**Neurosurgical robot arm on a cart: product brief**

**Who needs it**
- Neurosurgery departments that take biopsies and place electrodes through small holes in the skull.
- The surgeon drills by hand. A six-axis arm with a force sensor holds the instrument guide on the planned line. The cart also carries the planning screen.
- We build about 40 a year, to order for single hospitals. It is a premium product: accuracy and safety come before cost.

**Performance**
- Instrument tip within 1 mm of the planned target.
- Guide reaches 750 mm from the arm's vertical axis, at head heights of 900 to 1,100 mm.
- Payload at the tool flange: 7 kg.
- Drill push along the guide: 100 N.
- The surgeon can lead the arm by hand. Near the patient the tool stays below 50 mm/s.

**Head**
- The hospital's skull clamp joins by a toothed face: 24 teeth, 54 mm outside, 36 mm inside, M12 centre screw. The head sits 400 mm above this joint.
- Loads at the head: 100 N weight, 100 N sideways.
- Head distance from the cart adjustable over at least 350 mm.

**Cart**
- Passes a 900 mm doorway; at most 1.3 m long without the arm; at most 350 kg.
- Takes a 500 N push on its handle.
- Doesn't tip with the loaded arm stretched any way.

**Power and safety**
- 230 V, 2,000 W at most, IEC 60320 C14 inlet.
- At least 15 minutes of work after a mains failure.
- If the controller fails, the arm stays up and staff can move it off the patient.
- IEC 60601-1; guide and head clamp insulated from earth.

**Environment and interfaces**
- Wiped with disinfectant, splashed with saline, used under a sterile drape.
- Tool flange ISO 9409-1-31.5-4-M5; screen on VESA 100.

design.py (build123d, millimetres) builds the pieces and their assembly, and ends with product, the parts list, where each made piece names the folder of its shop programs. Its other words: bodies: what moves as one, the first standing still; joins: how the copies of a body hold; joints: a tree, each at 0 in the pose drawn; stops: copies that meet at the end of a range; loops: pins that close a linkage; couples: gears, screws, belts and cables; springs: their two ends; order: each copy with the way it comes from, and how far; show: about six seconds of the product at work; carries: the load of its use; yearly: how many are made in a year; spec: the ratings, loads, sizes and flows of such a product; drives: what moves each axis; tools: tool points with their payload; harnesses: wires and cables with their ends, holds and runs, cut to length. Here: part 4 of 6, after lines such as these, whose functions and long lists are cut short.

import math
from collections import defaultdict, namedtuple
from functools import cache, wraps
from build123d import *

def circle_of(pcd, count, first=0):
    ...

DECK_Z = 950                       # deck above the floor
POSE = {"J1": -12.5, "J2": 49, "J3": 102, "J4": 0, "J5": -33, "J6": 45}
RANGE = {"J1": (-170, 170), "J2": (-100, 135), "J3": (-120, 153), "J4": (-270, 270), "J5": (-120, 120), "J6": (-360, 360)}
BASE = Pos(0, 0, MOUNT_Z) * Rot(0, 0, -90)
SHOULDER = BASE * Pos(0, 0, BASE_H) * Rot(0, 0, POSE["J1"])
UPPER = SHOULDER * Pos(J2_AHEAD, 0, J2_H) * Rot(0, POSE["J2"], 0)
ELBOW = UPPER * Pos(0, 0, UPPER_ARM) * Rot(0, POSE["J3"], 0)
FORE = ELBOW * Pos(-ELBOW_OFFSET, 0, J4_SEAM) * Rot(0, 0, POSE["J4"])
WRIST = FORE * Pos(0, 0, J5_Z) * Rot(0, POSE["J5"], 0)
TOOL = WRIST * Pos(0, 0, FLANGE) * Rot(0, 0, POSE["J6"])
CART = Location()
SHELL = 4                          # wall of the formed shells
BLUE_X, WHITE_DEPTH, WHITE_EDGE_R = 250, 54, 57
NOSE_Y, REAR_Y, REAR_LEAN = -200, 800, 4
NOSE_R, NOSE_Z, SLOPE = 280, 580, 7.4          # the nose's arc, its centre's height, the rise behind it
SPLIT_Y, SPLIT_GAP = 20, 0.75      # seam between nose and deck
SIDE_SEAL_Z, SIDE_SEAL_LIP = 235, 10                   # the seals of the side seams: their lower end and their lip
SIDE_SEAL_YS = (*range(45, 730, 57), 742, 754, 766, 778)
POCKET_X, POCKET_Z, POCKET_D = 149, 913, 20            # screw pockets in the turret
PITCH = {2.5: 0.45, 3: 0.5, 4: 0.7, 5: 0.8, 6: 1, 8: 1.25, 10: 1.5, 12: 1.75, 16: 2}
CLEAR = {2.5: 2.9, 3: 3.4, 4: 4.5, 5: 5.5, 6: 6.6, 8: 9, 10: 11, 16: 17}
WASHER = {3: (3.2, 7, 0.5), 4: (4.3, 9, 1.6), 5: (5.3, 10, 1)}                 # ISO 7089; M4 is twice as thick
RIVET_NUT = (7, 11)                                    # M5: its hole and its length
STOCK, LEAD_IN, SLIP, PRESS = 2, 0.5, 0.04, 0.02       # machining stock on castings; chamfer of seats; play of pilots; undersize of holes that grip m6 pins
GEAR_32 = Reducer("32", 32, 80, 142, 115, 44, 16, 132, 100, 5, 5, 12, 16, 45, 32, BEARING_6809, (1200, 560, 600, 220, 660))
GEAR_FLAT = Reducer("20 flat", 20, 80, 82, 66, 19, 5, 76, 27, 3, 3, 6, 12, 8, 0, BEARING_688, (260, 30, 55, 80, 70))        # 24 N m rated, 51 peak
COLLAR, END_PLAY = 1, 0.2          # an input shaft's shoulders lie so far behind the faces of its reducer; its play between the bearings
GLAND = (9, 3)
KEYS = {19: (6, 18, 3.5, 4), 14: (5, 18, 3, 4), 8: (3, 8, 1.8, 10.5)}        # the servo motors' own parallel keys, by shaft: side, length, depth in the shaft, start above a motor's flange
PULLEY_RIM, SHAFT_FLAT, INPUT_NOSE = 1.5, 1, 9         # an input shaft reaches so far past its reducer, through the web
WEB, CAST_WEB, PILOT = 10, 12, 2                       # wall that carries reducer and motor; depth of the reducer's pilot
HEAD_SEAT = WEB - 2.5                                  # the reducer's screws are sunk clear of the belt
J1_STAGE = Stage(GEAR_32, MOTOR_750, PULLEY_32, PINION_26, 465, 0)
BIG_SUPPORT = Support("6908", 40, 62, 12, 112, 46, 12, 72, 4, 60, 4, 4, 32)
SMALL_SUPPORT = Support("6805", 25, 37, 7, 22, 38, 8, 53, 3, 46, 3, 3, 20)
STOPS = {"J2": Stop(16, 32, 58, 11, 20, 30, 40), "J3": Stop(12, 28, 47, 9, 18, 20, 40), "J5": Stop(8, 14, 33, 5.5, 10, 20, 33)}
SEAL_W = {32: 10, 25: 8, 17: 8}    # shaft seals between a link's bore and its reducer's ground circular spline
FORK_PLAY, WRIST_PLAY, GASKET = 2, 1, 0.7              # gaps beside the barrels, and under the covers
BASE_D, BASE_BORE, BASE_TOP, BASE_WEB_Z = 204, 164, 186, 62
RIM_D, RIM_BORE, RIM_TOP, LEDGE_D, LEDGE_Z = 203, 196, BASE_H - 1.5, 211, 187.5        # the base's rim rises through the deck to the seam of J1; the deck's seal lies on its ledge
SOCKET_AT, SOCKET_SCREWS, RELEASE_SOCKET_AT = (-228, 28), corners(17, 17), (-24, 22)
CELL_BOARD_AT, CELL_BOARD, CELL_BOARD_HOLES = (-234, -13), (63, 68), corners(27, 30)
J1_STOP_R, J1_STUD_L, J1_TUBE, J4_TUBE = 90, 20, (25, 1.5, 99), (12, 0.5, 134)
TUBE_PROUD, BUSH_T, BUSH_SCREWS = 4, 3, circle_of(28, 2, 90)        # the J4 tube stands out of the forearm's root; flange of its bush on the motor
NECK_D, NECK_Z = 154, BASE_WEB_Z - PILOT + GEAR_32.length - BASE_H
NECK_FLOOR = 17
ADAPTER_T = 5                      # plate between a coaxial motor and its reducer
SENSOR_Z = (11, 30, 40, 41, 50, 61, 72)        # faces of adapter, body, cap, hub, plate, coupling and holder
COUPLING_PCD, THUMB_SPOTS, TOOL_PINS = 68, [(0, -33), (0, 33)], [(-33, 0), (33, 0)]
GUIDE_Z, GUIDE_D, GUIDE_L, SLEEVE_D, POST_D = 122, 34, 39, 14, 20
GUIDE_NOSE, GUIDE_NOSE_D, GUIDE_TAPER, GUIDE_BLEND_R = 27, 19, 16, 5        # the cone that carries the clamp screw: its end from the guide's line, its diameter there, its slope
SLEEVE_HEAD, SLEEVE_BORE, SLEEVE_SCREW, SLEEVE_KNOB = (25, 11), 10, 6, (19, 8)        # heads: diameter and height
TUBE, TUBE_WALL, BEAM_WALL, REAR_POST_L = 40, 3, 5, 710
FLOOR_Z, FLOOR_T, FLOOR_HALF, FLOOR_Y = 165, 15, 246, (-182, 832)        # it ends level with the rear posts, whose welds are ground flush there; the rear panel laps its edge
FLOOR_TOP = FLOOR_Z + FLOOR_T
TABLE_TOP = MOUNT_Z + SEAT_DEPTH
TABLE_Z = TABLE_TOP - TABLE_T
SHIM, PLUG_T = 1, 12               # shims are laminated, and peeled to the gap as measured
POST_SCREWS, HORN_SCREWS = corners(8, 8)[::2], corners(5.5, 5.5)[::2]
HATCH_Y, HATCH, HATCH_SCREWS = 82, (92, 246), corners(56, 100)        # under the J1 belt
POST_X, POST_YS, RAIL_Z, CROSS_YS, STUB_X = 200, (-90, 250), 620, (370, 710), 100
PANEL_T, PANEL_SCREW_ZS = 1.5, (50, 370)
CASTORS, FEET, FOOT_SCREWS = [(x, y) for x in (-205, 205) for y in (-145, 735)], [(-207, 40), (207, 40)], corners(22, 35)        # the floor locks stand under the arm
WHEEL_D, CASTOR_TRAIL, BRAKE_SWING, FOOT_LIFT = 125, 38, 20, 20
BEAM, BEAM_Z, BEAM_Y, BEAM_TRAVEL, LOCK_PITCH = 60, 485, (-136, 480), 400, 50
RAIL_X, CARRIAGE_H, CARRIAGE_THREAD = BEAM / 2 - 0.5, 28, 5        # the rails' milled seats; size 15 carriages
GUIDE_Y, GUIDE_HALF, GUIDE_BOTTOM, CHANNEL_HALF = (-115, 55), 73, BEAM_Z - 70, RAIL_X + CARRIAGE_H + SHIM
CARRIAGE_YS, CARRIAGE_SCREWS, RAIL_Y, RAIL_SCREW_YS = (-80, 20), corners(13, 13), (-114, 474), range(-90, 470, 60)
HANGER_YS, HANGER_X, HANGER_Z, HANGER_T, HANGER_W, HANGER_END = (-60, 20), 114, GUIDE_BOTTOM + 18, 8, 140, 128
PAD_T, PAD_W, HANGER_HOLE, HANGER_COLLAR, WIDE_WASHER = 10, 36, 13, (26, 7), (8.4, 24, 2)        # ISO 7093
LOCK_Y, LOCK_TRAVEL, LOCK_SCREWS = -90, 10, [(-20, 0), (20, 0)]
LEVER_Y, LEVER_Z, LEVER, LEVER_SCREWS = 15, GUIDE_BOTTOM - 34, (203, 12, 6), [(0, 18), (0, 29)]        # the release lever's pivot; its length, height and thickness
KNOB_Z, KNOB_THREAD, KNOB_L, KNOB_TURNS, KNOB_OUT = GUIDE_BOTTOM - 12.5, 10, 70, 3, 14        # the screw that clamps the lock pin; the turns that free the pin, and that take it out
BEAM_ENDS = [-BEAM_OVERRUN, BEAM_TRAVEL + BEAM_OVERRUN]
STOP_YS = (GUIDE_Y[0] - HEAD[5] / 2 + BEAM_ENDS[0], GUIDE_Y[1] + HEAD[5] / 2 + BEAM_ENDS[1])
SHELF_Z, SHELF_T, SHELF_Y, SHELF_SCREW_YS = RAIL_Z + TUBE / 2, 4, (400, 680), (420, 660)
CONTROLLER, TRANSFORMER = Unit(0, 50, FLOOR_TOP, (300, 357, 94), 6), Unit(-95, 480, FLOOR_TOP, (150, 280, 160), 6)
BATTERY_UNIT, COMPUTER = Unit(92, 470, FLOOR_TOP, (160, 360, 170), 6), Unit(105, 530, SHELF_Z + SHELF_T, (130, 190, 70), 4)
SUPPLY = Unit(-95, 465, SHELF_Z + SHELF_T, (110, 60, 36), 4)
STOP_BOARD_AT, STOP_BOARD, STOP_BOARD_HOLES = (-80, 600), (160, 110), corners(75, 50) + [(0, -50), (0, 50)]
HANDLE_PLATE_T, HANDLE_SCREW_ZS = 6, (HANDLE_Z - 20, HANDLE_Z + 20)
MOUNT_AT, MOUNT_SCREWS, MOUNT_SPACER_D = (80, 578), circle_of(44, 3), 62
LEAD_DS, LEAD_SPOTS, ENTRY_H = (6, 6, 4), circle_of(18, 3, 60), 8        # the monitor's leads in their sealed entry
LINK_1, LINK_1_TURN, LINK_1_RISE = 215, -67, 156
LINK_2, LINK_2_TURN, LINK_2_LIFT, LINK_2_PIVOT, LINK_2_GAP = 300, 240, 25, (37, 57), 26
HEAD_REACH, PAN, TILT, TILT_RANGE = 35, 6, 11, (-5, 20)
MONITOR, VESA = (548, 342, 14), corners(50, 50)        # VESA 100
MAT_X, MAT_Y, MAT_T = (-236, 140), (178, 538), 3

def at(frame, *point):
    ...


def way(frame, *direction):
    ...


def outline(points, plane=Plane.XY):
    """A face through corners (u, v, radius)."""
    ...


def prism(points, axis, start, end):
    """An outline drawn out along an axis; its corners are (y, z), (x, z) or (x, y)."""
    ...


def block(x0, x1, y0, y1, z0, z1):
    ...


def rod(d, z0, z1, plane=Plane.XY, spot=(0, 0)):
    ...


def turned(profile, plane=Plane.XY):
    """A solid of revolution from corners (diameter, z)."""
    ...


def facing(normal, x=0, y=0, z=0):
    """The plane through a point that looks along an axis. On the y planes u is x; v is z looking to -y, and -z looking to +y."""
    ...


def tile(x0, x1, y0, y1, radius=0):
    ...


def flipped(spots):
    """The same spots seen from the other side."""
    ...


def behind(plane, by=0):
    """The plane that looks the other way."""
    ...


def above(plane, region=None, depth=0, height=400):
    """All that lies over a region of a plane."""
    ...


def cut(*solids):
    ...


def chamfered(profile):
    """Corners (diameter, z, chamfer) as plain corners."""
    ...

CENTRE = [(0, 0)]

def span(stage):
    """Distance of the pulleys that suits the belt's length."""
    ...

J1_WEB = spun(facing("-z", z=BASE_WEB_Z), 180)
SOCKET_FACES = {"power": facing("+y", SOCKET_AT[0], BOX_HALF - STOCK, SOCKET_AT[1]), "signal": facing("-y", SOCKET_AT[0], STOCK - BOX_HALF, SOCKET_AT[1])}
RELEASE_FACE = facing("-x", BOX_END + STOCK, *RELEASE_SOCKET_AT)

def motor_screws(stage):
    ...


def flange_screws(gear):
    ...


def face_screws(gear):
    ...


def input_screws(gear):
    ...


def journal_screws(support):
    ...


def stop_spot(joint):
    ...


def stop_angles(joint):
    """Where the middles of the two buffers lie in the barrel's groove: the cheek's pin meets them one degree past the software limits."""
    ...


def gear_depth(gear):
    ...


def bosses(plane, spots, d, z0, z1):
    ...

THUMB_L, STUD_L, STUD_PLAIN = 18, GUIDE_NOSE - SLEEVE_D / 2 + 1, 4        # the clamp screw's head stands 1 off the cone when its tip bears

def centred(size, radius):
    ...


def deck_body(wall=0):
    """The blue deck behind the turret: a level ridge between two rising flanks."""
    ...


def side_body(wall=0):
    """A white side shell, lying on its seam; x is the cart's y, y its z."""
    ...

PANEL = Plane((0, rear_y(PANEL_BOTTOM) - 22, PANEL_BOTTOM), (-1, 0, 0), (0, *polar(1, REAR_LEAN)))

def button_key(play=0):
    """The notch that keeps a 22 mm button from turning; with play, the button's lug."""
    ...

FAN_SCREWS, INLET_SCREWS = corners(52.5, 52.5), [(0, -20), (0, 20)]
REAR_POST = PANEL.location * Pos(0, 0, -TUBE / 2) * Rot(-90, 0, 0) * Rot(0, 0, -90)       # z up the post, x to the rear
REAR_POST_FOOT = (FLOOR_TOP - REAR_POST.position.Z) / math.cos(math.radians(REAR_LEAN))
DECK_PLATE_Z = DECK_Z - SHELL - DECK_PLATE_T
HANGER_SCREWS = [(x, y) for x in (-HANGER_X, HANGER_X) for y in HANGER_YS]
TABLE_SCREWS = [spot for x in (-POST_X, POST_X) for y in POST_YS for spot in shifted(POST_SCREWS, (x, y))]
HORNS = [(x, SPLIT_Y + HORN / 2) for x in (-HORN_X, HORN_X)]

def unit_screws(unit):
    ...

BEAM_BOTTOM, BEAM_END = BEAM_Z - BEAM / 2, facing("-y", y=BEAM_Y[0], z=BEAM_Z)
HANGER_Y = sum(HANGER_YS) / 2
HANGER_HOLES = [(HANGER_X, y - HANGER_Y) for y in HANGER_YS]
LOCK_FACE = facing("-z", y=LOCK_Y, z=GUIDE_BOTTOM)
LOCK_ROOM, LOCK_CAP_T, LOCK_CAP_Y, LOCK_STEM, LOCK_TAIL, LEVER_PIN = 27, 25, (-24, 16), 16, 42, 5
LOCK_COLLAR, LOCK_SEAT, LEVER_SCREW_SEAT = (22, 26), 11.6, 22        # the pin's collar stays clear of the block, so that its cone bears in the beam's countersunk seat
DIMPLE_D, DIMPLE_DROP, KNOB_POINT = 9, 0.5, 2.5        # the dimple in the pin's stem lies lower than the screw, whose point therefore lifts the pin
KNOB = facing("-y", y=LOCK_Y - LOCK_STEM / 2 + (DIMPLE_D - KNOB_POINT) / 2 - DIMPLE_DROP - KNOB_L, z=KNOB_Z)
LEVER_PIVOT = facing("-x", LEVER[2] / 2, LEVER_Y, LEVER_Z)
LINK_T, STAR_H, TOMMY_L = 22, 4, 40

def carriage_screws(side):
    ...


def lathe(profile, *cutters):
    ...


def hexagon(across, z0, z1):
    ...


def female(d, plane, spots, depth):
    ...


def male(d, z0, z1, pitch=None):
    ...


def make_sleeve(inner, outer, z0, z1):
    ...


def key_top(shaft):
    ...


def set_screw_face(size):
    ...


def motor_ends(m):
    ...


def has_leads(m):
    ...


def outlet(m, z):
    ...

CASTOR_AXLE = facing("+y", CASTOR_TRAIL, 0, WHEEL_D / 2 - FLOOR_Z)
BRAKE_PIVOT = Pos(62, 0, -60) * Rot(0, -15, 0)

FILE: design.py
@cache
def make_castor_tyre():
    return lathe([(WHEEL_D - 20, 14), (WHEEL_D, 14, 5), (WHEEL_D, 35, 5), (WHEEL_D - 20, 35)])


@cache
def make_tube_cap(side, wall):
    with BuildPart() as part:
        extrude(centred((side, side), 1.5 * wall), 3)
        extrude(centred((side - 2 * wall, side - 2 * wall), wall / 2), -10)
        extrude(centred((side - 2 * wall - 4, side - 2 * wall - 4), 1), -10, mode=Mode.SUBTRACT)
    return part.part


# A floor lock hangs under z = 0, its pedal points to +x. It is drawn trodden down.
TREAD_PIVOT = facing("+y", -60, 0, -95)
TREAD_X, TREAD_Z = (108, 158), -120        # the tread lies outside the side shell over its whole swing; 190 N on it set the lock


@cache
def make_floor_lock_body():
    x, _, z = TREAD_PIVOT.origin
    with BuildPart() as part:
        extrude(centred((64, 90), 8), -4)
        add([rod(40, -62, 0), prism([(-18, -4), (-32, -4), (x - 10, z + 10), (x - 10, z - 10, 8), (x + 10, z - 10, 8), (-18, -62)], "y", -6, 6), rod(10, -26, 26, TREAD_PIVOT), rod(16, -20.8, 20.8, TREAD_PIVOT)])
        cut(rod(30.1, -62, -4), rod(34.1, -10 - FOOT_LIFT, -4), *bosses(Plane.XY, FOOT_SCREWS, CLEAR[8], -4, 0))
    return part.part


@cache
def make_floor_lock_foot():
    top = -4 - FOOT_LIFT
    with BuildPart() as part:
        add(turned([(0, -FLOOR_Z), (80, -FLOOR_Z), (80, 10 - FLOOR_Z), (30, 22 - FLOOR_Z), (30, top - 6), (34, top - 6), (34, top), (0, top)]))
        add(rod(8, -26, 26, facing("+y", z=TREAD_PIVOT.origin.Z)))
    return part.part


@cache
def make_floor_lock_pedal():
    (x, _, z), (heel, toe) = TREAD_PIVOT.origin, TREAD_X
    arm = [(x - 10, z - 11, 8), (25, z - 11, 20), (heel - 5, TREAD_Z - 18, 20), (toe - 8, TREAD_Z - 10, 3), (toe - 8, TREAD_Z - 2, 0), (heel, TREAD_Z - 2, 0), (28, z + 11, 20), (x - 10, z + 11, 8)]
    with BuildPart() as part:
        add([prism(arm, "y", side * 21, side * 26) for side in (-1, 1)] + [prism(tile(*TREAD_X, -35, 35, 6), "z", TREAD_Z - 6, TREAD_Z)])
        cut(rod(10.1, -30, 30, TREAD_PIVOT), prism(tile(-5, 10, z - 4.05, z + 4.05, 4), "y", -30, 30))
    return part.part


def unit_socket(unit, u, v):
    return unit.x + u, unit.y + v, unit.z + unit.size[2]


@cache
def make_unit(unit):
    """A case with vents, on two flanges."""
    w, d, h = unit.size
    with BuildPart() as part:
        extrude(centred((w, d), 4), h)
        extrude(centred((w - 10, d + 36), 4), 3)
        with Locations(*[(x, y, h / 2) for x in (-w / 2, w / 2) for y in range(-round(d * 0.3), round(d * 0.3) + 1, 18)]):
            Box(3, 5, h * 0.6, mode=Mode.SUBTRACT)
        cut(*bosses(Plane.XY, unit_screws(unit), CLEAR[unit.screw], 0, 3))
    return part.part


@cache
def make_fan():
    with BuildPart() as part:
        extrude(centred((120, 120), 6), -25)
        cut(rod(114, -25, 0), *bosses(Plane.XY, FAN_SCREWS, CLEAR[4], -25, 0))
        add([rod(42, -24, -2)] + [Rot(0, 0, 72 * k) * Pos(38, 0, -13) * Rot(35, 0, 0) * block(-20, 19, -14, 14, -1, 1) for k in range(5)])
    return part.part


@cache
def make_inlet():
    with BuildPart() as part:
        extrude(centred((64, 50), 5), 3)
        extrude(centred((55, 28), 2), -45)
        cut(block(-24, 1, -9, 9, -14, 3), *bosses(Plane.XY, INLET_SCREWS, CLEAR[3], 0, 3))
        add(block(12, 24, -9, 9, 3, 7))
    return part.part


def panel_switch(front, *cutters):
    """A 22 mm switch: contact block, threaded neck with its lug, and what stands before the panel."""
    with BuildPart() as part:
        add(lathe([(0, -45), (21, -45), (21, -12), (22, -12), (22, 0), *front], *cutters))
        extrude(button_key(0.1), PANEL_T - 0.2, dir=(0, 0, -1))
    return part.part


@cache
def make_button(head, height):
    return panel_switch([(30, 0), (30, 8), (20, 8), (20, height - 10), (head, height - 10), (head, height, 4), (0, height)])


@cache
def make_guarded_button():
    """Its cap lies 6 mm down in a fixed shroud, where only a fingertip reaches it."""
    return panel_switch([(34, 0), (34, 21, 1), (26, 21, 1), (26, 10), (24, 10), (24, 15, 2), (0, 15)])


@cache
def make_selector():
    """A key switch, at off with its key drawn."""
    return panel_switch([(30, 0), (30, 8), (24, 8), (24, 19, 1), (14, 19), (14, 20), (0, 20)], block(-1, 1, -4, 4, 2, 20))


@cache
def make_release_socket():
    with BuildPart() as part:
        add([rod(16, -9, 0), hexagon(19, 0, 4), rod(12, 4, 6)])
    return part.part


@cache
def make_pedal_socket():
    return lathe([(0, -18), (16, -18), (16, 0), (20, 0), (20, 4), (12, 4), (12, -6), (0, -6)])


@cache
def make_grommet():
    return lathe([(36, -SHELL - 3), (45, -SHELL - 3), (48, -SHELL), (44, -SHELL), (44, 0), (52, 0), (52, 2.5, 1), (43, 2.5), (43, ENTRY_H, 1), (36, ENTRY_H, 1)])


def seal_section(plane, white):
    """From the blue shell's inner edge, u outward and v up: a foot under that shell, a rib squeezed in the slot, and a lip that springs up against the white shell's inside, at v = white."""
    tip = 1 + SIDE_SEAL_LIP
    return outline([(-12, 1), (-12, -1.5), (2, -2.5), (tip + 0.5, white - 1.5), (tip, white + 0.7), (1.1, -0.2), (1.1, SHELL - 0.5), (-0.1, SHELL - 0.5), (-0.1, 0.1)], plane)


@cache
def make_side_seal(side):
    """A straight strip, drawn as it lies: up the nose, round its arc and along the deck. What passes the rib runs forward on the lip, and drips off outside the floor plate."""
    def reach(body, start, direction):
        return max(point.dot(Vector(direction)) for point, _ in body.find_intersection_points(Axis(start, direction)))

    front, centre_y = NOSE_Y + SHELL, NOSE_Y + NOSE_R
    axis, arc = Axis((0, centre_y, NOSE_Z), (-1, 0, 0)), math.degrees(math.acos((centre_y - SPLIT_Y) / (centre_y - front)))
    start = seal_section(facing("-z", BLUE_X, front, NOSE_Z), front + reach(side_body(SHELL), (0, SIDE_SEAL_Z, SIDE_SEAL_LIP), (-1, 0, 0)))
    sections = [start.rotate(axis, arc)]
    for y in SIDE_SEAL_YS:
        blue, white = reach(deck_body(SHELL), (BLUE_X, y, 0), (0, 0, 1)), reach(side_body(SHELL), (y, 0, SIDE_SEAL_LIP), (0, 1, 0))
        sections.append(seal_section(facing("-y", BLUE_X, y, blue), white - blue))
    with BuildPart() as part:
        extrude(start, NOSE_Z - SIDE_SEAL_Z, dir=(0, 0, -1))
        revolve(start, axis, arc)
        loft(sections, ruled=True)
        if side < 0:
            mirror(about=Plane.YZ, mode=Mode.REPLACE)
    return part.part


@cache
def make_lead_seal():
    return lathe([(0, -SHELL), (35, -SHELL), (36.4, 2 - SHELL), (36.4, ENTRY_H), (0, ENTRY_H)], *[rod(d - 0.2, -SHELL, ENTRY_H, spot=spot) for d, spot in zip(LEAD_DS, LEAD_SPOTS)])


# The monitor's mount, from the deck outward.
MOUNT = Pos(*MOUNT_AT, DECK_Z)
LOWER_LINK = MOUNT * Rot(0, 0, LINK_1_TURN)
KNUCKLE = LOWER_LINK * Pos(LINK_1, 0, LINK_1_RISE) * Rot(0, 0, LINK_2_TURN)
UPPER_LINK = KNUCKLE * Pos(LINK_2_PIVOT[0], 0, LINK_2_PIVOT[1]) * Rot(0, -LINK_2_LIFT, 0)
LEVEL_LINK = Pos(0, 0, -LINK_2_GAP) * UPPER_LINK
MOUNT_HEAD = UPPER_LINK * Pos(LINK_2, 0, 0) * Rot(0, LINK_2_LIFT, 0)
PAN_PIECE = MOUNT_HEAD * Pos(HEAD_REACH, 0, -LINK_2_GAP / 2) * Rot(0, 0, PAN)
TILT_PIECE = PAN_PIECE * Pos(HEAD_REACH, 0, 0) * Rot(0, -TILT, 0)
SCREEN = TILT_PIECE * facing("+x", 24).location
MONITOR_DEPTH, MONITOR_BACK = 36, (380, 220)


@cache
def make_mount_post():
    return lathe([(0, 0), (72, 0), (72, 6), (64, 18), (35, 18), (35, 81), (46, 81), (46, 112, 3), (0, 112)], *bosses(Plane.XY, MOUNT_SCREWS, 6, 0, 13))


@cache
def make_mount_lower_link():
    with BuildPart() as part:
        beam = prism([(10, 30), (LINK_1 - 10, 103), (LINK_1 - 10, 143), (10, 72)], "y", -17, 17)
        add(beam.fillet(8, [e for e in beam.edges() if e.length > 100]))
        add([turned([(0, 18.1), (62, 18.1), (62, 30), (52, 80.9), (0, 80.9)]), turned([(0, 102), (54, 102, 14), (54, LINK_1_RISE - 0.1), (0, LINK_1_RISE - 0.1)], Plane((LINK_1, 0, 0)))])
        cut(rod(35.1, 0, 90), turned([(0, -30.1), (26.1, -30.1), (26.1, -23.9), (20.1, -23.9), (20.1, 0), (0, 0)], Plane((LINK_1, 0, LINK_1_RISE))))
        cut(Pos(72, 0, 68) * Rot(0, -20, 0) * prism(tile(-18, 18, -3, 3, 3), "y", -20, 20))
        cut(make_sleeve(60, 64, 27, 28.5))                                      # seam of its bearing ring
        cut(*[prism([(36, 46), (LINK_1 - 34, 100), (LINK_1 - 34, 101), (36, 47)], "y", side * 15.8, side * 18) for side in (-1, 1)])        # and of its cable cover
    return part.part


def pivot_pins(x, z):
    return [rod(12, -half, half, facing("-y"), (x, z - drop)) for half, drop in ((23, 0), (17, LINK_2_GAP))]


@cache
def make_mount_knuckle():
    x, z = LINK_2_PIVOT
    with BuildPart() as part:
        add(turned([(0, -30), (26, -30), (26, -24), (20, -24), (20, 0), (50, 0), (50, 14), (26, 30), (0, 30)]))
        add(prism([(-20, 8), (x + 14, 8, 10), (x + 14, z + 14, 12), (x - 14, z + 14, 12), (-20, 42, 8)], "y", -13, 13))
        add(pivot_pins(x, z))
    return part.part


@cache
def make_mount_link(half, high, side):
    """A channel, closed above or below, with an eye at each end."""
    with BuildPart() as part:
        bar = prism(tile(-high, LINK_2 + high, -high, high, high), "y", -half, half)
        add(bar.fillet(2.5, [e for e in bar.edges() if e.bounding_box().size.Y < 1]))
        cut(block(-50, LINK_2 + 50, 4 - half, half - 4, side * (high - 3), -side * 50), *[block(x - 36, x + 36, 4 - half, half - 4, -50, 50) for x in (0, LINK_2)])
        cut(*bosses(facing("-y"), [(0, 0), (LINK_2, 0)], 12.1, -30, 30))
    return part.part


@cache
def make_mount_head():
    middle = -LINK_2_GAP / 2
    with BuildPart() as part:
        add(prism(tile(-14, 18, -LINK_2_GAP - 14, 14, 10), "y", -13, 13))
        add([prism(tile(0, HEAD_REACH + 12, -12, 12, 11), "z", middle - 10, middle + 10), rod(10, middle - 20, middle + 20, spot=(HEAD_REACH, 0)), *pivot_pins(0, 0)])
    return part.part


@cache
def make_mount_pan():
    with BuildPart() as part:
        add(prism(tile(-12, HEAD_REACH + 12, -12, 12, 11), "z", -19, 19))
        add(rod(10, -20, 20, facing("-y"), (HEAD_REACH, 0)))
        for angle, side in zip(TILT_RANGE, (-1, 1)):                            # the plate meets these lugs
            add(Pos(HEAD_REACH, 0, 0) * Rot(0, -angle, 0) * block(2, 21, -9, 9, side * 12, side * 26))
        cut(block(-20, 16, -20, 20, -10.1, 10.1), rod(10.1, -30, 30))
    return part.part


@cache
def make_mount_plate():
    with BuildPart() as part:
        add([prism(tile(-58, 58, -58, 58, 8), "x", 21, 24)] + [prism(tile(-12, 23, -12, 12, 3), "y", side * 12.1, side * 19) for side in (-1, 1)])
        cut(rod(10.1, -30, 30, facing("-y")), *bosses(facing("+x"), VESA, CLEAR[4], 20, 25))
    return part.part


MONITOR_KEYS = (26, 46, 60, 74, 88)        # power and menu buttons on its right edge, from below
PICTURE = (504, 286, 4)            # the screen's width, height and rise over the case's middle


@cache
def make_monitor():
    w, h, t = MONITOR
    with BuildPart() as part:
        extrude(Pos(0, 0, MONITOR_DEPTH - t) * centred((w, h), 9), t)
        fillet(part.edges().group_by(Axis.Z)[0], 6)
        extrude(centred(MONITOR_BACK, 25), MONITOR_DEPTH - t)
        cut(block(-PICTURE[0] / 2, PICTURE[0] / 2, PICTURE[2] - PICTURE[1] / 2, PICTURE[2] + PICTURE[1] / 2, MONITOR_DEPTH - 2, MONITOR_DEPTH), *bosses(Plane.XY, VESA, 4, 0, 10))
        add(bosses(facing("+x", w / 2), [(y - h / 2, MONITOR_DEPTH - 4.5) for y in MONITOR_KEYS], 6, -1, 0.8))
        cut(rod(3, MONITOR_DEPTH - 0.5, MONITOR_DEPTH, spot=(w / 2 - 8, MONITOR_KEYS[0] - h / 2)))        # power lamp
    return part.part


@cache
def make_screen():
    with BuildPart() as part:
        extrude(Pos(0, PICTURE[2], MONITOR_DEPTH - 2) * centred(PICTURE, 0), 1.5)
    return part.part


@cache
def make_mat():
    """A soft mat that hangs over the deck's edge."""
    with BuildPart() as part:
        add(deck_body(-MAT_T) & prism(tile(*MAT_X, *MAT_Y, 22), "z", DECK_Z - 120, DECK_Z + 20))
        cut(deck_body())
    return part.part


@cache
def make_keyboard():
    """Its user stands behind the cart."""
    keys = Plane(Pos(0, 0, 8) * Rot(-math.degrees(math.atan(7 / 136)), 0, 0))
    with BuildPart() as part:
        extrude(centred((290, 136), 7), 14)
        cut(above(keys))
        with BuildSketch(keys):
            with Locations((0, -10)), GridLocations(20, 21, 14, 5):
                Rectangle(17, 17)
            with Locations(*[(x, 53) for x in (-130, -110, -90, -70, 70, 90, 110, 130)]):
                Rectangle(17, 17)
            with Locations((0, 53)):
                Rectangle(116, 17)
        extrude(amount=1.2)
        cut(block(-5, 5, -70, -62, 4, 7), prism(tile(-130, -120, 4, 7, 1.4), "y", -70, -67))        # charging socket and switch
    return part.part


@cache
def make_mouse():
    """An oval dome over a tray, with a seam between them."""
    length, width, height = 104, 58, 23
    with BuildPart() as part:
        add(turned([(0, 0), (length - 26, 0, 14), (length, 7), (length, 8.5), (length - 3, 8.5), (length - 3, 9.5), (length, 9.5), (0.54 * length, height, 95), (0, height)]))
        scale(by=(1, width / length, 1))
    return part.part


@cache
def make_tommy_screw():
    with BuildPart() as part:
        add(turned(chamfered([(0, -TOMMY_L), (12, -TOMMY_L, 1.2), (12, 0), (26, 0), (26, 5), (20, 8), (20, 28, 2), (0, 28)])))
        add(turned([(0, -50), (10, -50, 3), (10, 50, 3), (0, 50)], facing("+x", z=19)))
    return part.part


@cache
def make_lock_knob():
    point = (KNOB_THREAD - KNOB_POINT) / 2
    return lathe([(0, -KNOB_L), (KNOB_POINT, -KNOB_L), (KNOB_THREAD, point - KNOB_L), (KNOB_THREAD, 0), (18, 0), (18, 12), (40, 15), (40, 25, 3), (0, 25)],
                 *bosses(Plane.XY, circle_of(44, 7), 11, 10, 26))


@cache
def make_guide_rail():
    with BuildPart() as part:
        add(prism([(-7.5, 0), (7.5, 0), (7.5, 5), (5.5, 7), (5.5, 9), (7.5, 11), (7.5, 15), (-7.5, 15), (-7.5, 11), (-5.5, 9), (-5.5, 7), (-7.5, 5)], "x", *RAIL_Y))
        with Locations(*[(y, 0, 15) for y in RAIL_SCREW_YS]):
            CounterBoreHole(CLEAR[4] / 2, 3.75, 5.3)
    return part.part


@cache
def make_carriage():
    with BuildPart() as part:
        add(prism(tile(-17, 17, 4.3, CARRIAGE_H, 1), "x", -30, 30))
        cut(prism([(-7.55, 0), (7.55, 0), (7.55, 5), (5.55, 7), (5.55, 9), (7.55, 11), (7.55, 15.05), (-7.55, 15.05), (-7.55, 11), (-5.55, 9), (-5.55, 7), (-7.55, 5)], "x", -30, 30))
        cut(*bosses(Plane.XY.offset(CARRIAGE_H), CARRIAGE_SCREWS, 4, -CARRIAGE_THREAD - 1, 0))
    return part.part


# ================================================================ pieces and their places, in the order of assembly
PIECES, PLACES, BODIES = {}, defaultdict(list), defaultdict(list, frame=[])
JOINS, JOINTS, LOOPS, COUPLES, DRIVES, STEPS = [], [], [], [], [], [[]]
WHITE, BLUE, BLACK, RED = "#f1efea paint", "#86aedc paint", "black plastic", "#c4162a anodised"
ALU, STEEL, STAINLESS, SALINE_PROOF = "aluminium 6061-T6", "mild steel S235", "stainless steel 304", "stainless steel 316"
CAST = "aluminium A356"

for material, finish, names in (
        (CAST, WHITE, "Base, Shoulder, Shoulder cheek, Upper arm, Arm cheek, Elbow housing, Forearm"),
        (CAST, "black paint", "Wrist body"),
        ("PA12", WHITE, "Shoulder cover, Hub cover, Arm cover right, Arm cover left, Elbow lid, Forearm cover, Cable clamp"),
        ("PA12", "white plastic", "Motor hood, Tube bush, Tube mouth"),
        ("PA12", "black paint", "Socket cap, Lever grip"),
        ("PA12", "dark grey paint", "Port plate, Blanking cap"),
        ("ABS", BLUE, "Nose shell, Deck shell, Screw pocket"),
        ("ABS", "#e9e9ee paint", "Side shell left, Side shell right"),
        ("foam", "black rubber", "Shoulder gasket, Arm gasket, Forearm gasket, Seam gasket"),
        ("rubber EPDM", "black rubber", "Deck seal"),
        (ALU, "aluminium", "Motor plate 17, Motor plate 14, Sensor adapter, Guide block, Lever block"),
        ("phenolic laminate", "#c9cac8 plastic", "Sensor plate, Hanger pad, Hanger bush"),
        ("aluminium 7075-T6", "aluminium", "Forearm hub"),
        ("aluminium 7075-T6", RED, "Sensor body, Sensor cap"),
        ("steel C45", "blackened steel", "Journal 6908, Journal 6805, Lock pin"),
        (STAINLESS, "stainless steel", "Tool flange, Tool coupling, Guide holder, Guide barrel, Guide sleeve, Thumb screw, Sleeve screw, Handle, "
                                       "Belt rim 32, Belt rim 26, Lock spring, Cable tube 12, Post shim, Carriage shim, Hub disc"),
        (STEEL, "dark grey paint", "Floor plate, Reference plate, Deck plate, Post, Rear post, Front rail, Rear rail, Cross rail, Deck post, Turret post, Post plug, Turret plug"),
        (STEEL, "zinc steel", "Shelf, Hanger, Shell hook, Shell bracket, Nose foot, Lock cap, Lock lever, Beam, Beam plug, Mount spacer"),
        (SALINE_PROOF, "stainless steel", "End plate, Head link"),
        (STEEL, BLUE, "Handle plate"),
        ("steel DC01", BLUE, "Rear panel"),
        ("steel DC01", "zinc steel", "Belt hatch, Cell door"),
        ("PA6", "white plastic", "Cable tube 25"),
        ("FR4", "green plastic", "Sensor board, Backup board, Safety board")):
    PIECES.update({name: {"folder": name.lower().replace(" ", "_"), "material": material, "finish": finish} for name in names.split(", ")})
PIECES["Thumb screw"]["threads"] = male(5, -THUMB_L, -4)
PIECES["Sleeve screw"]["threads"] = male(SLEEVE_SCREW, -STUD_L, -STUD_PLAIN)
PIECES["Tool coupling"]["threads"] = female(5, Plane.XY.offset(SENSOR_Z[5]), THUMB_SPOTS, SENSOR_Z[5] - SENSOR_Z[4])
PIECES["Guide barrel"]["threads"] = female(SLEEVE_SCREW, facing("+x", GUIDE_NOSE), CENTRE, GUIDE_NOSE - SLEEVE_D / 2)


def buy(name, what, **more):
    PIECES[name] = {"bought": what, **more}
    return name


def put(name, body, *places):
    copies = [f"{name}-{len(PLACES[name]) + k + 1}" for k in range(len(places))]
    PLACES[name] += places
    BODIES[body] += copies
    return copies


def step(copies, frame=CART, direction=(0, 0, 1), travel=60):
    STEPS[-1].append({"put": copies, "from": way(frame, *direction), "travel": travel} if STEPS[-1] else {"put": copies})
    return copies


def fit(name, body, place, direction=(0, 0, 1), travel=60, join=None):
    """Puts one copy, which comes from a direction of its own frame; join: the copy it is joined to, and how."""
    copy = step(put(name, body, place), place, direction, travel)[0]
    if join:
        JOINS.append([copy, *join])
    return copy


def fit_all(name, body, place, spots, travel=30, join=None):
    copies = step(put(name, body, *[place * Pos(*spot) for spot in spots]), place, travel=travel)
    JOINS.extend([copy, *join] for copy in copies if join)
    return copies


def screws(body, place, spots, d, length):
    """Class 12.9, zinc flake coated, with a patch of thread locker."""
    return fit_all(buy(f"Screw M{d}x{length}", f"ISO4762 M{d}x{length}", finish="zinc steel"), body, place, spots, length + 4)


def screws_on_washers(body, place, spots, d, length, travel=30):
    what, more = ("hardened thick washer 4.3 x 9 x 1.6", {"finish": "zinc steel", "grams": 0.6}) if d == 4 else (f"ISO7089 M{d}", {})
    fit_all(buy(f"Washer M{d}", what, **more), body, place, spots, travel)
    screws(body, place * Pos(0, 0, WASHER[d][2]), spots, d, length)


def inserts(place, spots, d, length, boss):
    fit_all(buy(f"Insert M{d}", f"INSERT M{d}x{length}"), "frame", place, spots, join=(boss, "press"))        # they are melted in


def rivet_nuts(place, spots, wall):
    what = buy("Rivet nut", "blind rivet nut M5, knurled, flush head", finish="zinc steel", grams=2, threads=female(5, Plane.XY, CENTRE, RIVET_NUT[1]))
    fit_all(what, "frame", place, spots, join=(wall, "crimp"))        # upset behind the wall; drawn without that bulge


def deep_screws(body, place, spots, d, length, travel):
    """Screws that go in one by one, on a long driver."""
    for spot in spots:
        screws(body, place, [spot], d, length)
        STEPS[-1][-1]["travel"] = travel


def dowels(body, place, spots, d, length, sunk, into):
    return fit_all(buy(f"Dowel {d}x{length}", f"ISO2338 {d}x{length}"), body, place * Pos(0, 0, -sunk), spots, length + 4, (into, "press"))


class Group:
    """What is fitted inside this block is built aside, and then put in as one."""

    def __init__(self, name, frame=CART, direction=(0, 0, 1), travel=150, path=None):
        self.name, self.move = name, {"path": path} if path else {"from": way(frame, *direction), "travel": travel}

    def __enter__(self):
        STEPS.append([])

    def __exit__(self, *_):
        steps = STEPS.pop()
        STEPS[-1] += [{"group": self.name, "steps": steps}, {"put": ["@" + self.name], **(self.move if STEPS[-1] else {})}]


def on(frame, plane, height=0):
    return frame * plane.offset(height).location


def joint(name, parent, child, place, axis=(0, 0, 1), kind="hinge", **more):
    JOINTS.append({"name": name, "type": kind, "on": parent, "moves": child, "at": at(place, 0, 0, 0), "axis": way(place, *axis), **more})


LINKS = ["frame", "shoulder", "upper arm", "elbow", "forearm", "wrist", "tool"]
for k, (name, frame) in enumerate(zip(POSE, (SHOULDER, UPPER, ELBOW, FORE, WRIST, TOOL))):
    joint(name, LINKS[k], LINKS[k + 1], frame, (0, 1, 0) if name in ("J2", "J3", "J5") else (0, 0, 1), range=[end - POSE[name] for end in RANGE[name]])
RATINGS = {"J1": (153, 250, 356), "J2": (153, 330, 303), "J3": (82, 150, 379), "J4": (27, 56, 475), "J5": (18, 43, 475), "J6": (7, 23, 760)}     # rated, peak N m; degrees a second
MOTORS, OVER = {}, Rot(180, 0, 0)


def reducer(axis, g, place, spline_place, spline_body, flange_body, direction=(0, 0, -1)):
    """A strain wave unit between two links, each half clocked to its own; returns its wave generator."""
    parent, shaft = LINKS[int(axis[1]) - 1], f"{axis} input"
    what = f"strain wave reducer size {g.name}, {g.ratio}:1, with crossed roller bearing{', two input bearings' * (g is GEAR_FLAT)} and lip seals"
    parts = (("Circular spline", spline_body, female(g.face_screw, facing("-z"), flipped(face_screws(g)), 2.5 * g.face_screw)), ("Roller ring inner", spline_body, []),
             ("Roller ring outer", flange_body, []), ("Flexspline", flange_body, []),
             ("Wave generator", shaft, female(3, facing("-z", z=-INPUT_NOSE), input_screws(g), INPUT_NOSE) if g.size > 20 else []))
    copies = [put(buy(f"{part} {g.name}", what, finish="steel", grams=grams, threads=threads), body,
                  spline_place if body == spline_body or body != flange_body and g.size > 20 else place)[0] for (part, body, threads), grams in zip(parts, g.grams)]
    if g is GEAR_FLAT:
        for body, z in ((spline_body, 0), (flange_body, g.length - g.bearing.width)):
            copies += bearing_rings(g.bearing, place * Pos(0, 0, z), body, shaft, what)
    if g.size > 20:        # its two input bearings are pressed on against the shaft's collars, and slide into the links with it
        with Group(f"{axis} reducer", place, direction, 110):
            step(copies)
            for body, z, side in ((spline_body, COLLAR - g.bearing.width, -1), (flange_body, g.length + COLLAR, 1)):
                JOINS.append([step(bearing_rings(g.bearing, place * Pos(0, 0, z), body, shaft), place, (0, 0, side))[1], copies[4], "press"])
    else:
        step(copies, place, direction, 110)
    output = next(j for j in JOINTS if j["name"] == axis)
    JOINTS.append({"name": shaft, "type": "hinge", "on": parent, "moves": shaft, "at": at(place, 0, 0, 3), "axis": output["axis"]})
    flex_out = spline_body == parent
    COUPLES.append({"follows": shaft, "drive": axis, "ratio": -g.ratio if flex_out else g.ratio + 1, "between": [copies[4], copies[3 if flex_out else 0]], "unit": True})
    return copies[4]


def bearing_rings(b, place, outer_body, inner_body, what=None):
    what, more = ("BEARING 6805", {}) if b is SMALL_SUPPORT else (what or f"ball bearing {b.name}-2RS {b.bore}x{b.outer}x{b.width}", {"finish": "steel", "grams": b.grams / 2})
    return put(buy(f"Bearing {b.name} outer", what, **more), outer_body, place) + put(buy(f"Bearing {b.name} inner", what, **more), inner_body, place)


def shaft_seal(g, body, place, casting):
    what = f"radial shaft seal {g.small}x{g.outer}x{SEAL_W[g.size]}, NBR"
    fit(buy(f"Shaft seal {g.small}", what, finish="black rubber", material="rubber NBR", grams=round(g.size ** 2 / 14)), body, place, join=(casting, "press"))


def motor(axis, m, place, rotor_body):
    """A servo motor on the link before its axis; returns its rotor."""
    parent = LINKS[int(axis[1]) - 1]
    what = f"AC servo motor {m.name} 200 V{' hollow shaft' * bool(m.bore)}, with tapped flange, 24 V brake and 17-bit absolute encoder with buffer capacitor"
    parts = (("Stator", parent, 0.53, "dark grey paint", female(m.screw, Plane.XY, circle_of(m.pcd, 4, 45), 2.5 * m.screw)), ("Rotor", rotor_body, 0.2, "steel", []),
             ("Brake", parent, 0.22, "aluminium", []), ("Encoder", parent, 0.05, BLACK, female(3, facing("-z", z=-m.length), BUSH_SCREWS, 7) if m.bore else []))
    copies = step([put(buy(f"{part} {m.name}", what, finish=finish, grams=round(share * m.grams), threads=threads), body, place)[0] for part, body, share, finish, threads in parts])
    DRIVES.append({"joint": axis, "by": copies[:2], **dict(zip(("rated", "peak", "speed"), RATINGS[axis])), "brake": True})
    MOTORS[axis] = [(copies[0 if z > motor_ends(m)[0] else 2 if z > motor_ends(m)[1] else 3], on(place, outlet(m, z), GLAND[1] * has_leads(m))) for z in m.outlets]
    return copies[1]


def key(d, body, place, shaft):
    side, length = KEYS[d][:2]
    copy = put(buy(f"Key {side}", f"parallel key DIN 6885 A {side}x{side}x{length}", finish="steel", grams=round(side * side * length / 135, 1)), body, place)
    STEPS[-1].append({"put": copy, "path": [way(place, side, 0, 0), way(place, 0, 0, 30)]})
    JOINS.append([*copy, shaft, "press"])

def pinion(size, body, place, shaft, direction=(0, 0, 1)):
    """The key drives it; retaining compound takes up its play, and a hub has a set screw on the key."""
    copy = fit(buy(f"Motor pulley {size.teeth}", f"timing pulley HTD {size.teeth}-{size.pitch}M, aluminium, bore {size.bore} H7 with keyway", finish="aluminium", material=ALU,
                   threads=female(4, set_screw_face(size), CENTRE, size.hub_d / 2 - key_top(size.bore)) if size.hub_l else []), body, place, direction, 30, (shaft, "glue"))
    if size.hub_l:
        fit(buy("Set screw M4x6", "ISO4026 M4x6"), body, on(place, set_screw_face(size), key_top(size.bore) + 6 - size.hub_d / 2), travel=9)
    return copy


def motor_place(frame, web, stage, socket):
    return on(frame, web) * Pos(span(stage), 0, 0) * Rot(0, 0, socket + stage.roll - stage.angle)


def belt_motor(axis, stage, frame, web, socket, screw_z=6):
    place, m, key_z = motor_place(frame, web, stage, socket), stage.motor, KEYS[stage.motor.shaft][3]
    with Group(f"{axis} motor", place, (0, 0, -1), 160):
        rotor = motor(axis, m, place, f"{axis} rotor")
        key(m.shaft, f"{axis} rotor", place * Pos(0, 0, key_z), rotor)
        copy = pinion(stage.pinion, f"{axis} rotor", place * Pos(0, 0, key_z), rotor)
    parent = LINKS[int(axis[1]) - 1]
    screws_on_washers(parent, on(frame, web, screw_z), motor_screws(stage), m.screw, {3: 10, 4: 14, 5: 16}[m.screw])
    JOINTS.append({"name": f"{axis} rotor", "type": "hinge", "on": parent, "moves": f"{axis} rotor", "at": at(place, 0, 0, 0), "axis": next(j for j in JOINTS if j["name"] == axis)["axis"]})
    return copy


def belt(axis, stage, place, small, big):
    size = stage.pulley
    name = buy(f"{axis} belt", f"high-torque toothed belt HTD {stage.belt}-{size.pitch}M-{9 if size.pitch == 5 else 6}", finish="black rubber", material="rubber", grams=round(stage.belt / 28))
    COUPLES.append({"follows": f"{axis} rotor", "drive": f"{axis} input", "between": [small, big], "belt": fit(name, LINKS[int(axis[1]) - 1], place, travel=50)})


def belt_drive(axis, stage, frame, web, small):
    body, size = f"{axis} input", stage.pulley
    top = PILOT + INPUT_NOSE + PULLEY_RIM + size.width
    big = fit(buy(f"Pulley {size.teeth}", f"timing pulley HTD {size.teeth}-{size.pitch}M, aluminium, bored and drilled to order", finish="aluminium", material=ALU), body, on(frame, web, PILOT + INPUT_NOSE))
    belt(axis, stage, on(frame, web, top - size.width + 1), small, big)
    fit(f"Belt rim {size.teeth}", body, on(frame, web, top))
    screws(body, on(frame, web, top + 1.5), input_screws(stage.gear), 3, 20)


def stop_buffers(axis, frame, hub, casting):
    stop = STOPS[axis]
    buy(f"{axis} buffer", f"urethane bar {stop.pin + 2} x {stop.groove - 1} x {stop.r * math.radians(stop.buffer):.0f}, 95 Shore A", finish="#d8a020 plastic", material="TPU")
    for angle in stop_angles(axis):
        fit(f"{axis} buffer", LINKS[int(axis[1])], on(frame, hub, -stop.groove) * Rot(0, 0, angle), travel=30, join=(casting, "glue"))


def support(axis, s, frame, hub, casting):
    """The bearing in a barrel's left end, whose seals close that side of the joint; it is pressed onto the floor of its seat."""
    place = on(frame, hub, -s.width)
    outer, _ = step(bearing_rings(s, place, LINKS[int(axis[1])], LINKS[int(axis[1]) - 1]), place)
    JOINS.append([outer, casting, "press"])


def close_fork(axis, s, frame, plane, casting):
    body, stop = LINKS[int(axis[1]) - 1], STOPS[axis]
    fit(f"Journal {s.name}", body, on(frame, plane))
    screws(body, on(frame, plane, s.flange_t), journal_screws(s), s.screw, 4 * s.screw - 4)
    dowels(body, on(frame, plane), [stop_spot(axis)], stop.pin, stop.pin_l, s.reach + stop.groove - 1, casting)


def close_cover(name, seal, body, frame, rim, spots, d, place=None, seal_place=None):
    if seal:
        step(put(seal, body, seal_place or on(frame, rim)), on(frame, rim))
    step(put(name, body, place or frame), on(frame, rim))
    screws(body, on(frame, rim, 3), spots, d, 2 * d + 2)


def stand_board(name, place, holes):
    spacer = buy("Spacer", "hex spacer M3x10, male-female", finish="brass", grams=2, threads=male(3, 0, -6) + female(3, Plane.XY.offset(10), CENTRE, 7))
    fit_all(spacer, "frame", place, holes)
    fit(name, "frame", place * Pos(0, 0, 10))
    screws("frame", place * Pos(0, 0, 11.6), holes, 3, 6)


def weld(name, place, *others, direction=(0, 0, 1)):
    copy = step(put(name, "frame", place), CART, direction)[0]
    JOINS.extend([copy, other, "weld"] for other in others)        # MAG fillet welds
    return copy


def cap_tube(side, body, place, tube):
    fit(buy(f"Tube cap {side}", f"ribbed cap for {side} mm square tube", finish=BLACK, material="HDPE", grams=side ** 2 // 200), body, place, travel=20, join=(tube, "press"))


def build_chassis():
    floor = fit("Floor plate", "frame", Pos(0, 0, FLOOR_Z))
    lengthwise = lambda x, y: Plane((x, y + TUBE / 2, RAIL_Z), (0, 0, 1), (0, 1, 0)).location
    posts, rails = [], []
    for side in (-1, 1):
        x = side * POST_X
        front, middle = (weld("Post", Pos(x, y, FLOOR_TOP), floor) for y in POST_YS)
        rear = weld("Rear post", Pos(x, 0, 0) * REAR_POST * Pos(0, 0, REAR_POST_FOOT), floor)
        weld("Front rail", lengthwise(x, POST_YS[0]), front, middle, direction=(side, 0, 0))
        rails.append(weld("Rear rail", lengthwise(x, POST_YS[1]), middle, rear, direction=(side, 0, 0)))
        posts += [front, middle]
    stubs = []
    for y in CROSS_YS:
        cross = weld("Cross rail", Plane((TUBE / 2 - POST_X, y, RAIL_Z), (0, 0, 1), (1, 0, 0)).location, *rails)
        stubs += [weld("Deck post", Pos(x, y, SHELF_Z), cross) for x in (-STUB_X, STUB_X)]
    tops = [(x, y) for x in (-POST_X, POST_X) for y in POST_YS]
    for post, spot in zip(posts, tops):
        weld("Post plug", Pos(*spot, TABLE_Z - SHIM - PLUG_T), post)
    weld("Deck plate", Pos(0, 0, DECK_PLATE_Z), *stubs)
    fit_all("Post shim", "frame", Pos(0, 0, TABLE_Z - SHIM), tops)        # from here on, after coating
    STEPS[-1].append({"put": put("Reference plate", "frame", Pos(0, 0, TABLE_Z)), "path": [(0, 0, 10), (0, -500, 0)]})
    screws("frame", Pos(0, 0, TABLE_TOP), TABLE_SCREWS, 8, 30)
    for k, spot in enumerate(HORNS, 1):
        with Group(f"turret post {k}"):
            weld("Turret plug", Pos(*spot, TABLE_TOP + 5), fit("Turret post", "frame", Pos(*spot, TABLE_TOP)), direction=(0, 0, -1))
        screws("frame", Pos(*spot, TABLE_Z) * OVER, flipped(HORN_SCREWS), 5, 40)
    for k, side in enumerate((-1, 1), 1):
        cap_tube(TUBE, "frame", PLACES["Rear post"][k - 1] * Pos(0, 0, REAR_POST_L), f"Rear post-{k}")
        rivet_nuts(PANEL.location, [(-side * POST_X, z) for z in PANEL_SCREW_ZS + HANDLE_SCREW_ZS], f"Rear post-{k}")
        rivet_nuts(Pos(0, 0, SHELF_Z), [(side * POST_X, y) for y in SHELF_SCREW_YS], f"Rear rail-{k}")
        rivet_nuts(facing("-y", y=SPLIT_Y).location, [(side * POCKET_X, POCKET_Z)], f"Turret post-{k}")
    hatch = Pos(0, HATCH_Y, TABLE_Z) * OVER
    fit("Belt hatch", "frame", hatch)
    screws("frame", hatch * Pos(0, 0, PANEL_T), HATCH_SCREWS, 4, 8)
    what = f"twin-wheel medical castor {WHEEL_D} mm with total-lock brake, 120 kg, M16 stem"
    for k, spot in enumerate(CASTORS, 1):
        place = Pos(*spot, FLOOR_Z) * Rot(0, 0, 90)
        halves = [on(place, CASTOR_AXLE), on(place, behind(CASTOR_AXLE))]
        step(put(buy("Castor stem", what, finish="zinc steel", grams=250, threads=male(16, 36, 0)), "frame", place) + put(buy("Castor fork", what, finish="light grey plastic", grams=450), f"castor {k}", place)
             + put(buy("Castor pedal", what, finish="dark grey plastic", grams=40), f"brake {k}", place * BRAKE_PIVOT)
             + put(buy("Castor wheel", what, finish="white plastic", grams=160), f"wheel {k}", *halves)
             + put(buy("Castor tyre", what, finish="dark grey plastic", grams=90), f"wheel {k}", *halves), CART, (0, 0, -1))
        fit(buy("Nut M16", "ISO4032 M16"), "frame", Pos(*spot, FLOOR_TOP))
        joint(f"castor {k}", "frame", f"castor {k}", place)
        joint(f"wheel {k}", f"castor {k}", f"wheel {k}", halves[0])
        joint(f"brake {k}", f"castor {k}", f"brake {k}", place * BRAKE_PIVOT, (0, 1, 0), range=[0, BRAKE_SWING], holds_by=[f"Castor fork-{k}", f"Castor pedal-{k}"])
    what = "pedal floor lock with latch and kick release, sprung 80 mm rubber pad, 600 N"
    for k, spot in enumerate(FEET, 1):
        place = Pos(*spot, FLOOR_Z) * Rot(0, 0, 180 * (spot[0] < 0))
        parts = step([put(buy(f"Floor lock {part}", what, finish="zinc steel", grams=grams), body, place)[0]
                      for part, body, grams in (("body", "frame", 700), ("foot", f"foot {k}", 600), ("pedal", f"tread {k}", 300))], CART, (0, 0, -1))
        screws("frame", place * Pos(0, 0, -4) * OVER, FOOT_SCREWS, 8, 16)
        joint(f"foot {k}", "frame", f"foot {k}", place, kind="slide", range=[0, FOOT_LIFT], holds_by=parts[:2])
        joint(f"tread {k}", "frame", f"tread {k}", on(place, TREAD_PIVOT))
        LOOPS.append({"between": [f"tread {k}", f"foot {k}"], "type": "slot", "at": at(place, 0, 0, TREAD_PIVOT.origin.Z), "axis": (0, 1, 0), "along": (1, 0, 0)})


def build_head_support():
    """Returns the screws that end the beam's travel."""
    beam = Plane((0, BEAM_Y[0], BEAM_Z), (1, 0, 0), (0, 1, 0)).location
    lock, what = Pos(0, LOCK_Y, GUIDE_BOTTOM), "profile rail guide size 15, 588 mm, with two carriages"
    flange = TABLE_Z - PAD_T - HANGER_T
    buy("Guide rail", what, finish="steel", grams=850)
    buy("Carriage", what, finish="steel", grams=180, threads=female(4, Plane.XY.offset(CARRIAGE_H), CARRIAGE_SCREWS, CARRIAGE_THREAD))
    with Group("head support", CART, (0, -1, 0), 700):
        fit("Guide block", "frame", CART)
        with Group("beam", travel=100):
            fit("Beam", "beam", beam)
            fit("Beam plug", "beam", BEAM_END.offset(-PLUG_T).location, join=("Beam-1", "weld"))
            cap_tube(BEAM, "beam", beam * Pos(0, 0, BEAM_Y[1] - BEAM_Y[0]), "Beam-1")
            for side in (-1, 1):
                flank = facing("+x" if side > 0 else "-x", side * RAIL_X, 0, BEAM_Z).location
                fit("Guide rail", "beam", flank)
                screws("beam", flank * Pos(0, 0, 9.7), [(y, 0) for y in RAIL_SCREW_YS], 4, 16)
                for y in CARRIAGE_YS[::-1]:
                    fit("Carriage", "frame", flank * Pos(y, 0, 0), (-1, 0, 0), 230)
        stops = screws("beam", facing("-z", z=BEAM_BOTTOM).location, [(0, -y) for y in STOP_YS], 5, 12)
        fit("Lock pin", "lock", lock, (0, 0, -1), 80)
        fit("Lock spring", "frame", lock, (0, 0, -1))
        fit("Lock cap", "frame", lock, (0, 0, -1))
        screws("frame", on(CART, LOCK_FACE, LOCK_CAP_T), LOCK_SCREWS, 5, 35)
        fit("Lever block", "frame", Pos(0, LEVER_Y, GUIDE_BOTTOM), (0, 0, -1))
        screws("frame", Pos(0, LEVER_Y, GUIDE_BOTTOM - LEVER_SCREW_SEAT) * OVER, flipped(LEVER_SCREWS), 5, 30)
        step(put("Lock lever", "lever", LEVER_PIVOT.location), CART, (0, 0, -1))
        for body, y, length, fork in (("frame", LEVER_Y, 20, "Lever block-1"), ("lock", LOCK_Y, LOCK_STEM, "Lock pin-1")):
            dowels(body, facing("+x", 0, y, LEVER_Z).location, CENTRE, LEVER_PIN, length, length / 2, fork)
        for side in (-1, 1):
            flank = facing("+x" if side > 0 else "-x", side * GUIDE_HALF)
            step(put("Carriage shim", "frame", Pos(0, 0, BEAM_Z) * on(CART, flank, CHANNEL_HALF - SHIM - GUIDE_HALF)))
            screws("frame", on(CART, flank, -8), carriage_screws(side), 4, 12)
            hanger = Pos(0, HANGER_Y, 0) * Rot(0, 0, 90 - 90 * side)
            copy = fit("Hanger", "frame", hanger, (1, 0, 0))
            screws("frame", on(CART, flank, HANGER_T), [(y, HANGER_Z * side) for y in HANGER_YS], 8, 20)
            for spot in HANGER_HOLES:
                fit("Hanger bush", "frame", hanger * Pos(*spot, flange), (0, 0, -1), 30, (copy, "glue"))
            fit("Hanger pad", "frame", hanger * Pos(0, 0, TABLE_Z))
    collars = facing("-z", z=flange - HANGER_COLLAR[1])
    fit_all(buy("Wide washer M8", "wide washer ISO 7093 8.4 x 24 x 2", finish="zinc steel", grams=6), "frame", collars.location, flipped(HANGER_SCREWS))
    screws("frame", on(CART, collars, WIDE_WASHER[2]), flipped(HANGER_SCREWS), 8, 40)        # tightened to 9 N m: 5.6 kN each, 15 MPa on the laminate
    joint("knob", "frame", "knob", on(CART, KNOB, 10 - KNOB_L), kind="screw", pitch=PITCH[KNOB_THREAD], range=[0, 360 * KNOB_OUT], comes_out=True)
    joint("lock", "frame", "lock", lock, (0, 0, -1), "slide", range=[0, LOCK_TRAVEL], after={"knob": 360 * KNOB_TURNS})
    joint("lever", "frame", "lever", Pos(0, LEVER_Y, LEVER_Z), (1, 0, 0))
    LOOPS.append({"between": ["lever", "lock"], "type": "slot", "at": (0, LOCK_Y, LEVER_Z), "axis": (1, 0, 0), "along": (0, 1, 0)})
    joint("beam", "frame", "beam", Pos(0, 0, BEAM_Z), (0, -1, 0), "slide", range=BEAM_ENDS, after={"knob": 360 * KNOB_TURNS, "lock": LOCK_TRAVEL})
    return stops


def build_electrics():
    def install(name, unit, what, grams, finish):
        place = Pos(*unit[:3])
        step(put(buy(name, what, finish=finish, grams=grams), "frame", place), CART, (0, 1, 0) if unit.z == FLOOR_TOP else (0, 0, 1), 1000 if unit.z == FLOOR_TOP else 60)
        deep_screws("frame", place * Pos(0, 0, 3), unit_screws(unit), unit.screw, 2 * unit.screw, unit.size[2] + 30)
    install("Controller", CONTROLLER, "six-axis robot controller 230 V 1.5 kVA, with servo stages, high-side brake outputs without freewheel diodes, safety inputs for a category 1 stop, and a safe speed limit for each axis", 10000, "light grey paint")
    install("Transformer", TRANSFORMER, "medical isolation transformer 230 V 2 kVA, enclosed, with thermal cut-out", 22000, "grey paint")
    install("Battery unit", BATTERY_UNIT, "on-line uninterruptible power supply 230 V 2 kVA, 200 Wh, with remote on-off input", 15000, "black paint")
    with Group("shelf", CART, path=[(0, 0, 10), (500, 0, 0)]):
        fit("Shelf", "frame", Pos(0, 0, SHELF_Z))
        install("Computer", COMPUTER, "planning computer 230 V 120 W", 2600, "black paint")
        install("Power supply", SUPPLY, "enclosed medical power supply 230 V to 24 V 60 W", 300, "aluminium")
        stand_board("Safety board", Pos(*STOP_BOARD_AT, SHELF_Z + SHELF_T), STOP_BOARD_HOLES)
    screws_on_washers("frame", Pos(0, 0, SHELF_Z + SHELF_T), [(x, y) for x in (-POST_X, POST_X) for y in SHELF_SCREW_YS], 5, 16)


def build_base():
    shelf = BASE * Pos(0, 0, BASE_WEB_Z + STOCK)
    fit("Base", "frame", BASE)
    small = belt_motor("J1", J1_STAGE, BASE, J1_WEB, 0)
    fit(buy("Stud buffer", "stop stud M8, class 12.9, in a urethane sleeve 14 x 9", finish="#d8a020 plastic", grams=11, threads=male(8, 0, -J1_STUD_L)), "frame", BASE * Pos(-J1_STOP_R, 0, BASE_TOP))
    fit("Deck seal", "frame", BASE * Pos(0, 0, LEDGE_Z), join=("Base-1", "glue"))
    stand_board("Backup board", shelf * Pos(*CELL_BOARD_AT), CELL_BOARD_HOLES)
    for kind, what in (("power", "24 contacts in separate chambers, 630 V 10 A, keying A"), ("signal", "49 contacts, 60 V, keying B")):
        fit(buy(f"Base {kind} socket", f"circular flange socket M40, {what}", finish="aluminium", grams=90), "frame", on(BASE, SOCKET_FACES[kind]))
        screws("frame", on(BASE, SOCKET_FACES[kind], 4), SOCKET_SCREWS, 3, 10)
    fit(buy("Release socket", "M12 panel socket, 8 pins, M16x1.5 mount, solder cups", finish="chrome", grams=18, threads=male(16, 0, -9, 1.5)), "frame", on(BASE, RELEASE_FACE))
    with Group("shoulder", travel=160):
        neck = facing("-z", z=NECK_Z)
        fit("Shoulder", "shoulder", SHOULDER)
        reducer("J1", GEAR_32, SHOULDER * Pos(0, 0, NECK_Z - GEAR_32.length), on(BASE, behind(J1_WEB, -PILOT)), "frame", "shoulder")
        screws("shoulder", on(SHOULDER, neck, GEAR_32.flange), flange_screws(GEAR_32), 5, 25)
        fit("Cable tube 25", "shoulder", on(SHOULDER, neck, -NECK_FLOOR), travel=110, join=("Shoulder-1", "glue"))
    screws("frame", on(BASE, J1_WEB, HEAD_SEAT), face_screws(GEAR_32), 5, 16)
    belt_drive("J1", J1_STAGE, BASE, J1_WEB, small)


def barrel(axis, g, frame, mouth, hub, web, casting):
    """Reducer and seal go into a barrel's right end, buffers and support bearing into its left."""
    parent, child = LINKS[int(axis[1]) - 1:int(axis[1]) + 1]
    reducer(axis, g, on(frame, behind(mouth, -PILOT - FORK_PLAY)), web * Pos(0, 0, PILOT) * OVER, parent, child)
    screws(child, on(frame, mouth, g.flange - gear_depth(g)), flange_screws(g), g.screw, 5 * g.screw)
    shaft_seal(g, child, on(frame, mouth), casting)
    stop_buffers(axis, frame, hub, casting)
    support(axis, BIG_SUPPORT, frame, hub, casting)


def cheek(axis, stage, name, frame, web, joint_face, bolts, pins, casting, socket):
    """The right cheek closes the fork, and brings the motor with it."""
    body = LINKS[int(axis[1]) - 1]
    dowels(body, on(frame, joint_face), pins, 6, 16, 10, casting)
    with Group(name.lower(), frame, (0, -1, 0), 180):
        fit(name, body, frame)
        small = belt_motor(axis, stage, frame, web, socket)
    deep_screws(body, on(frame, joint_face, 8), bolts, 6, 20, 80)
    screws(body, on(frame, web, HEAD_SEAT), face_screws(stage.gear), stage.gear.screw, 4 * stage.gear.screw - 4)
    belt_drive(axis, stage, frame, web, small)


def coaxial_drive(axis, g, m, frame, seat, socket):
    """Motor, plate and reducer go into the link from its front."""
    parent, child = LINKS[int(axis[1]) - 1:int(axis[1]) + 1]
    with Group(f"{axis} motor", frame):
        rotor = motor(axis, m, on(frame, seat) * Rot(0, 0, socket), f"{axis} input")
        fit(f"Motor plate {g.name}", parent, on(frame, seat))
        fit_all(buy("Countersunk screw M3x10", "ISO10642 M3x10"), parent, on(frame, seat, ADAPTER_T - 0.09), circle_of(m.pcd, 4, 45))
        if m.bore:
            fit("Tube bush", parent, on(frame, behind(seat, m.length)))
            screws(parent, on(frame, behind(seat, m.length + BUSH_T)), BUSH_SCREWS, 3, 8)
    place = on(frame, behind(seat, -ADAPTER_T - g.length))
    JOINS.append([reducer(axis, g, place * Rot(0, 0, -socket), place * Rot(0, 0, -POSE[axis]), child, parent), rotor, "glue"])        # a flat drives; retaining compound takes up its play
    screws(parent, on(frame, seat, ADAPTER_T + g.flange), flange_screws(g), 3, g.flange + 11)
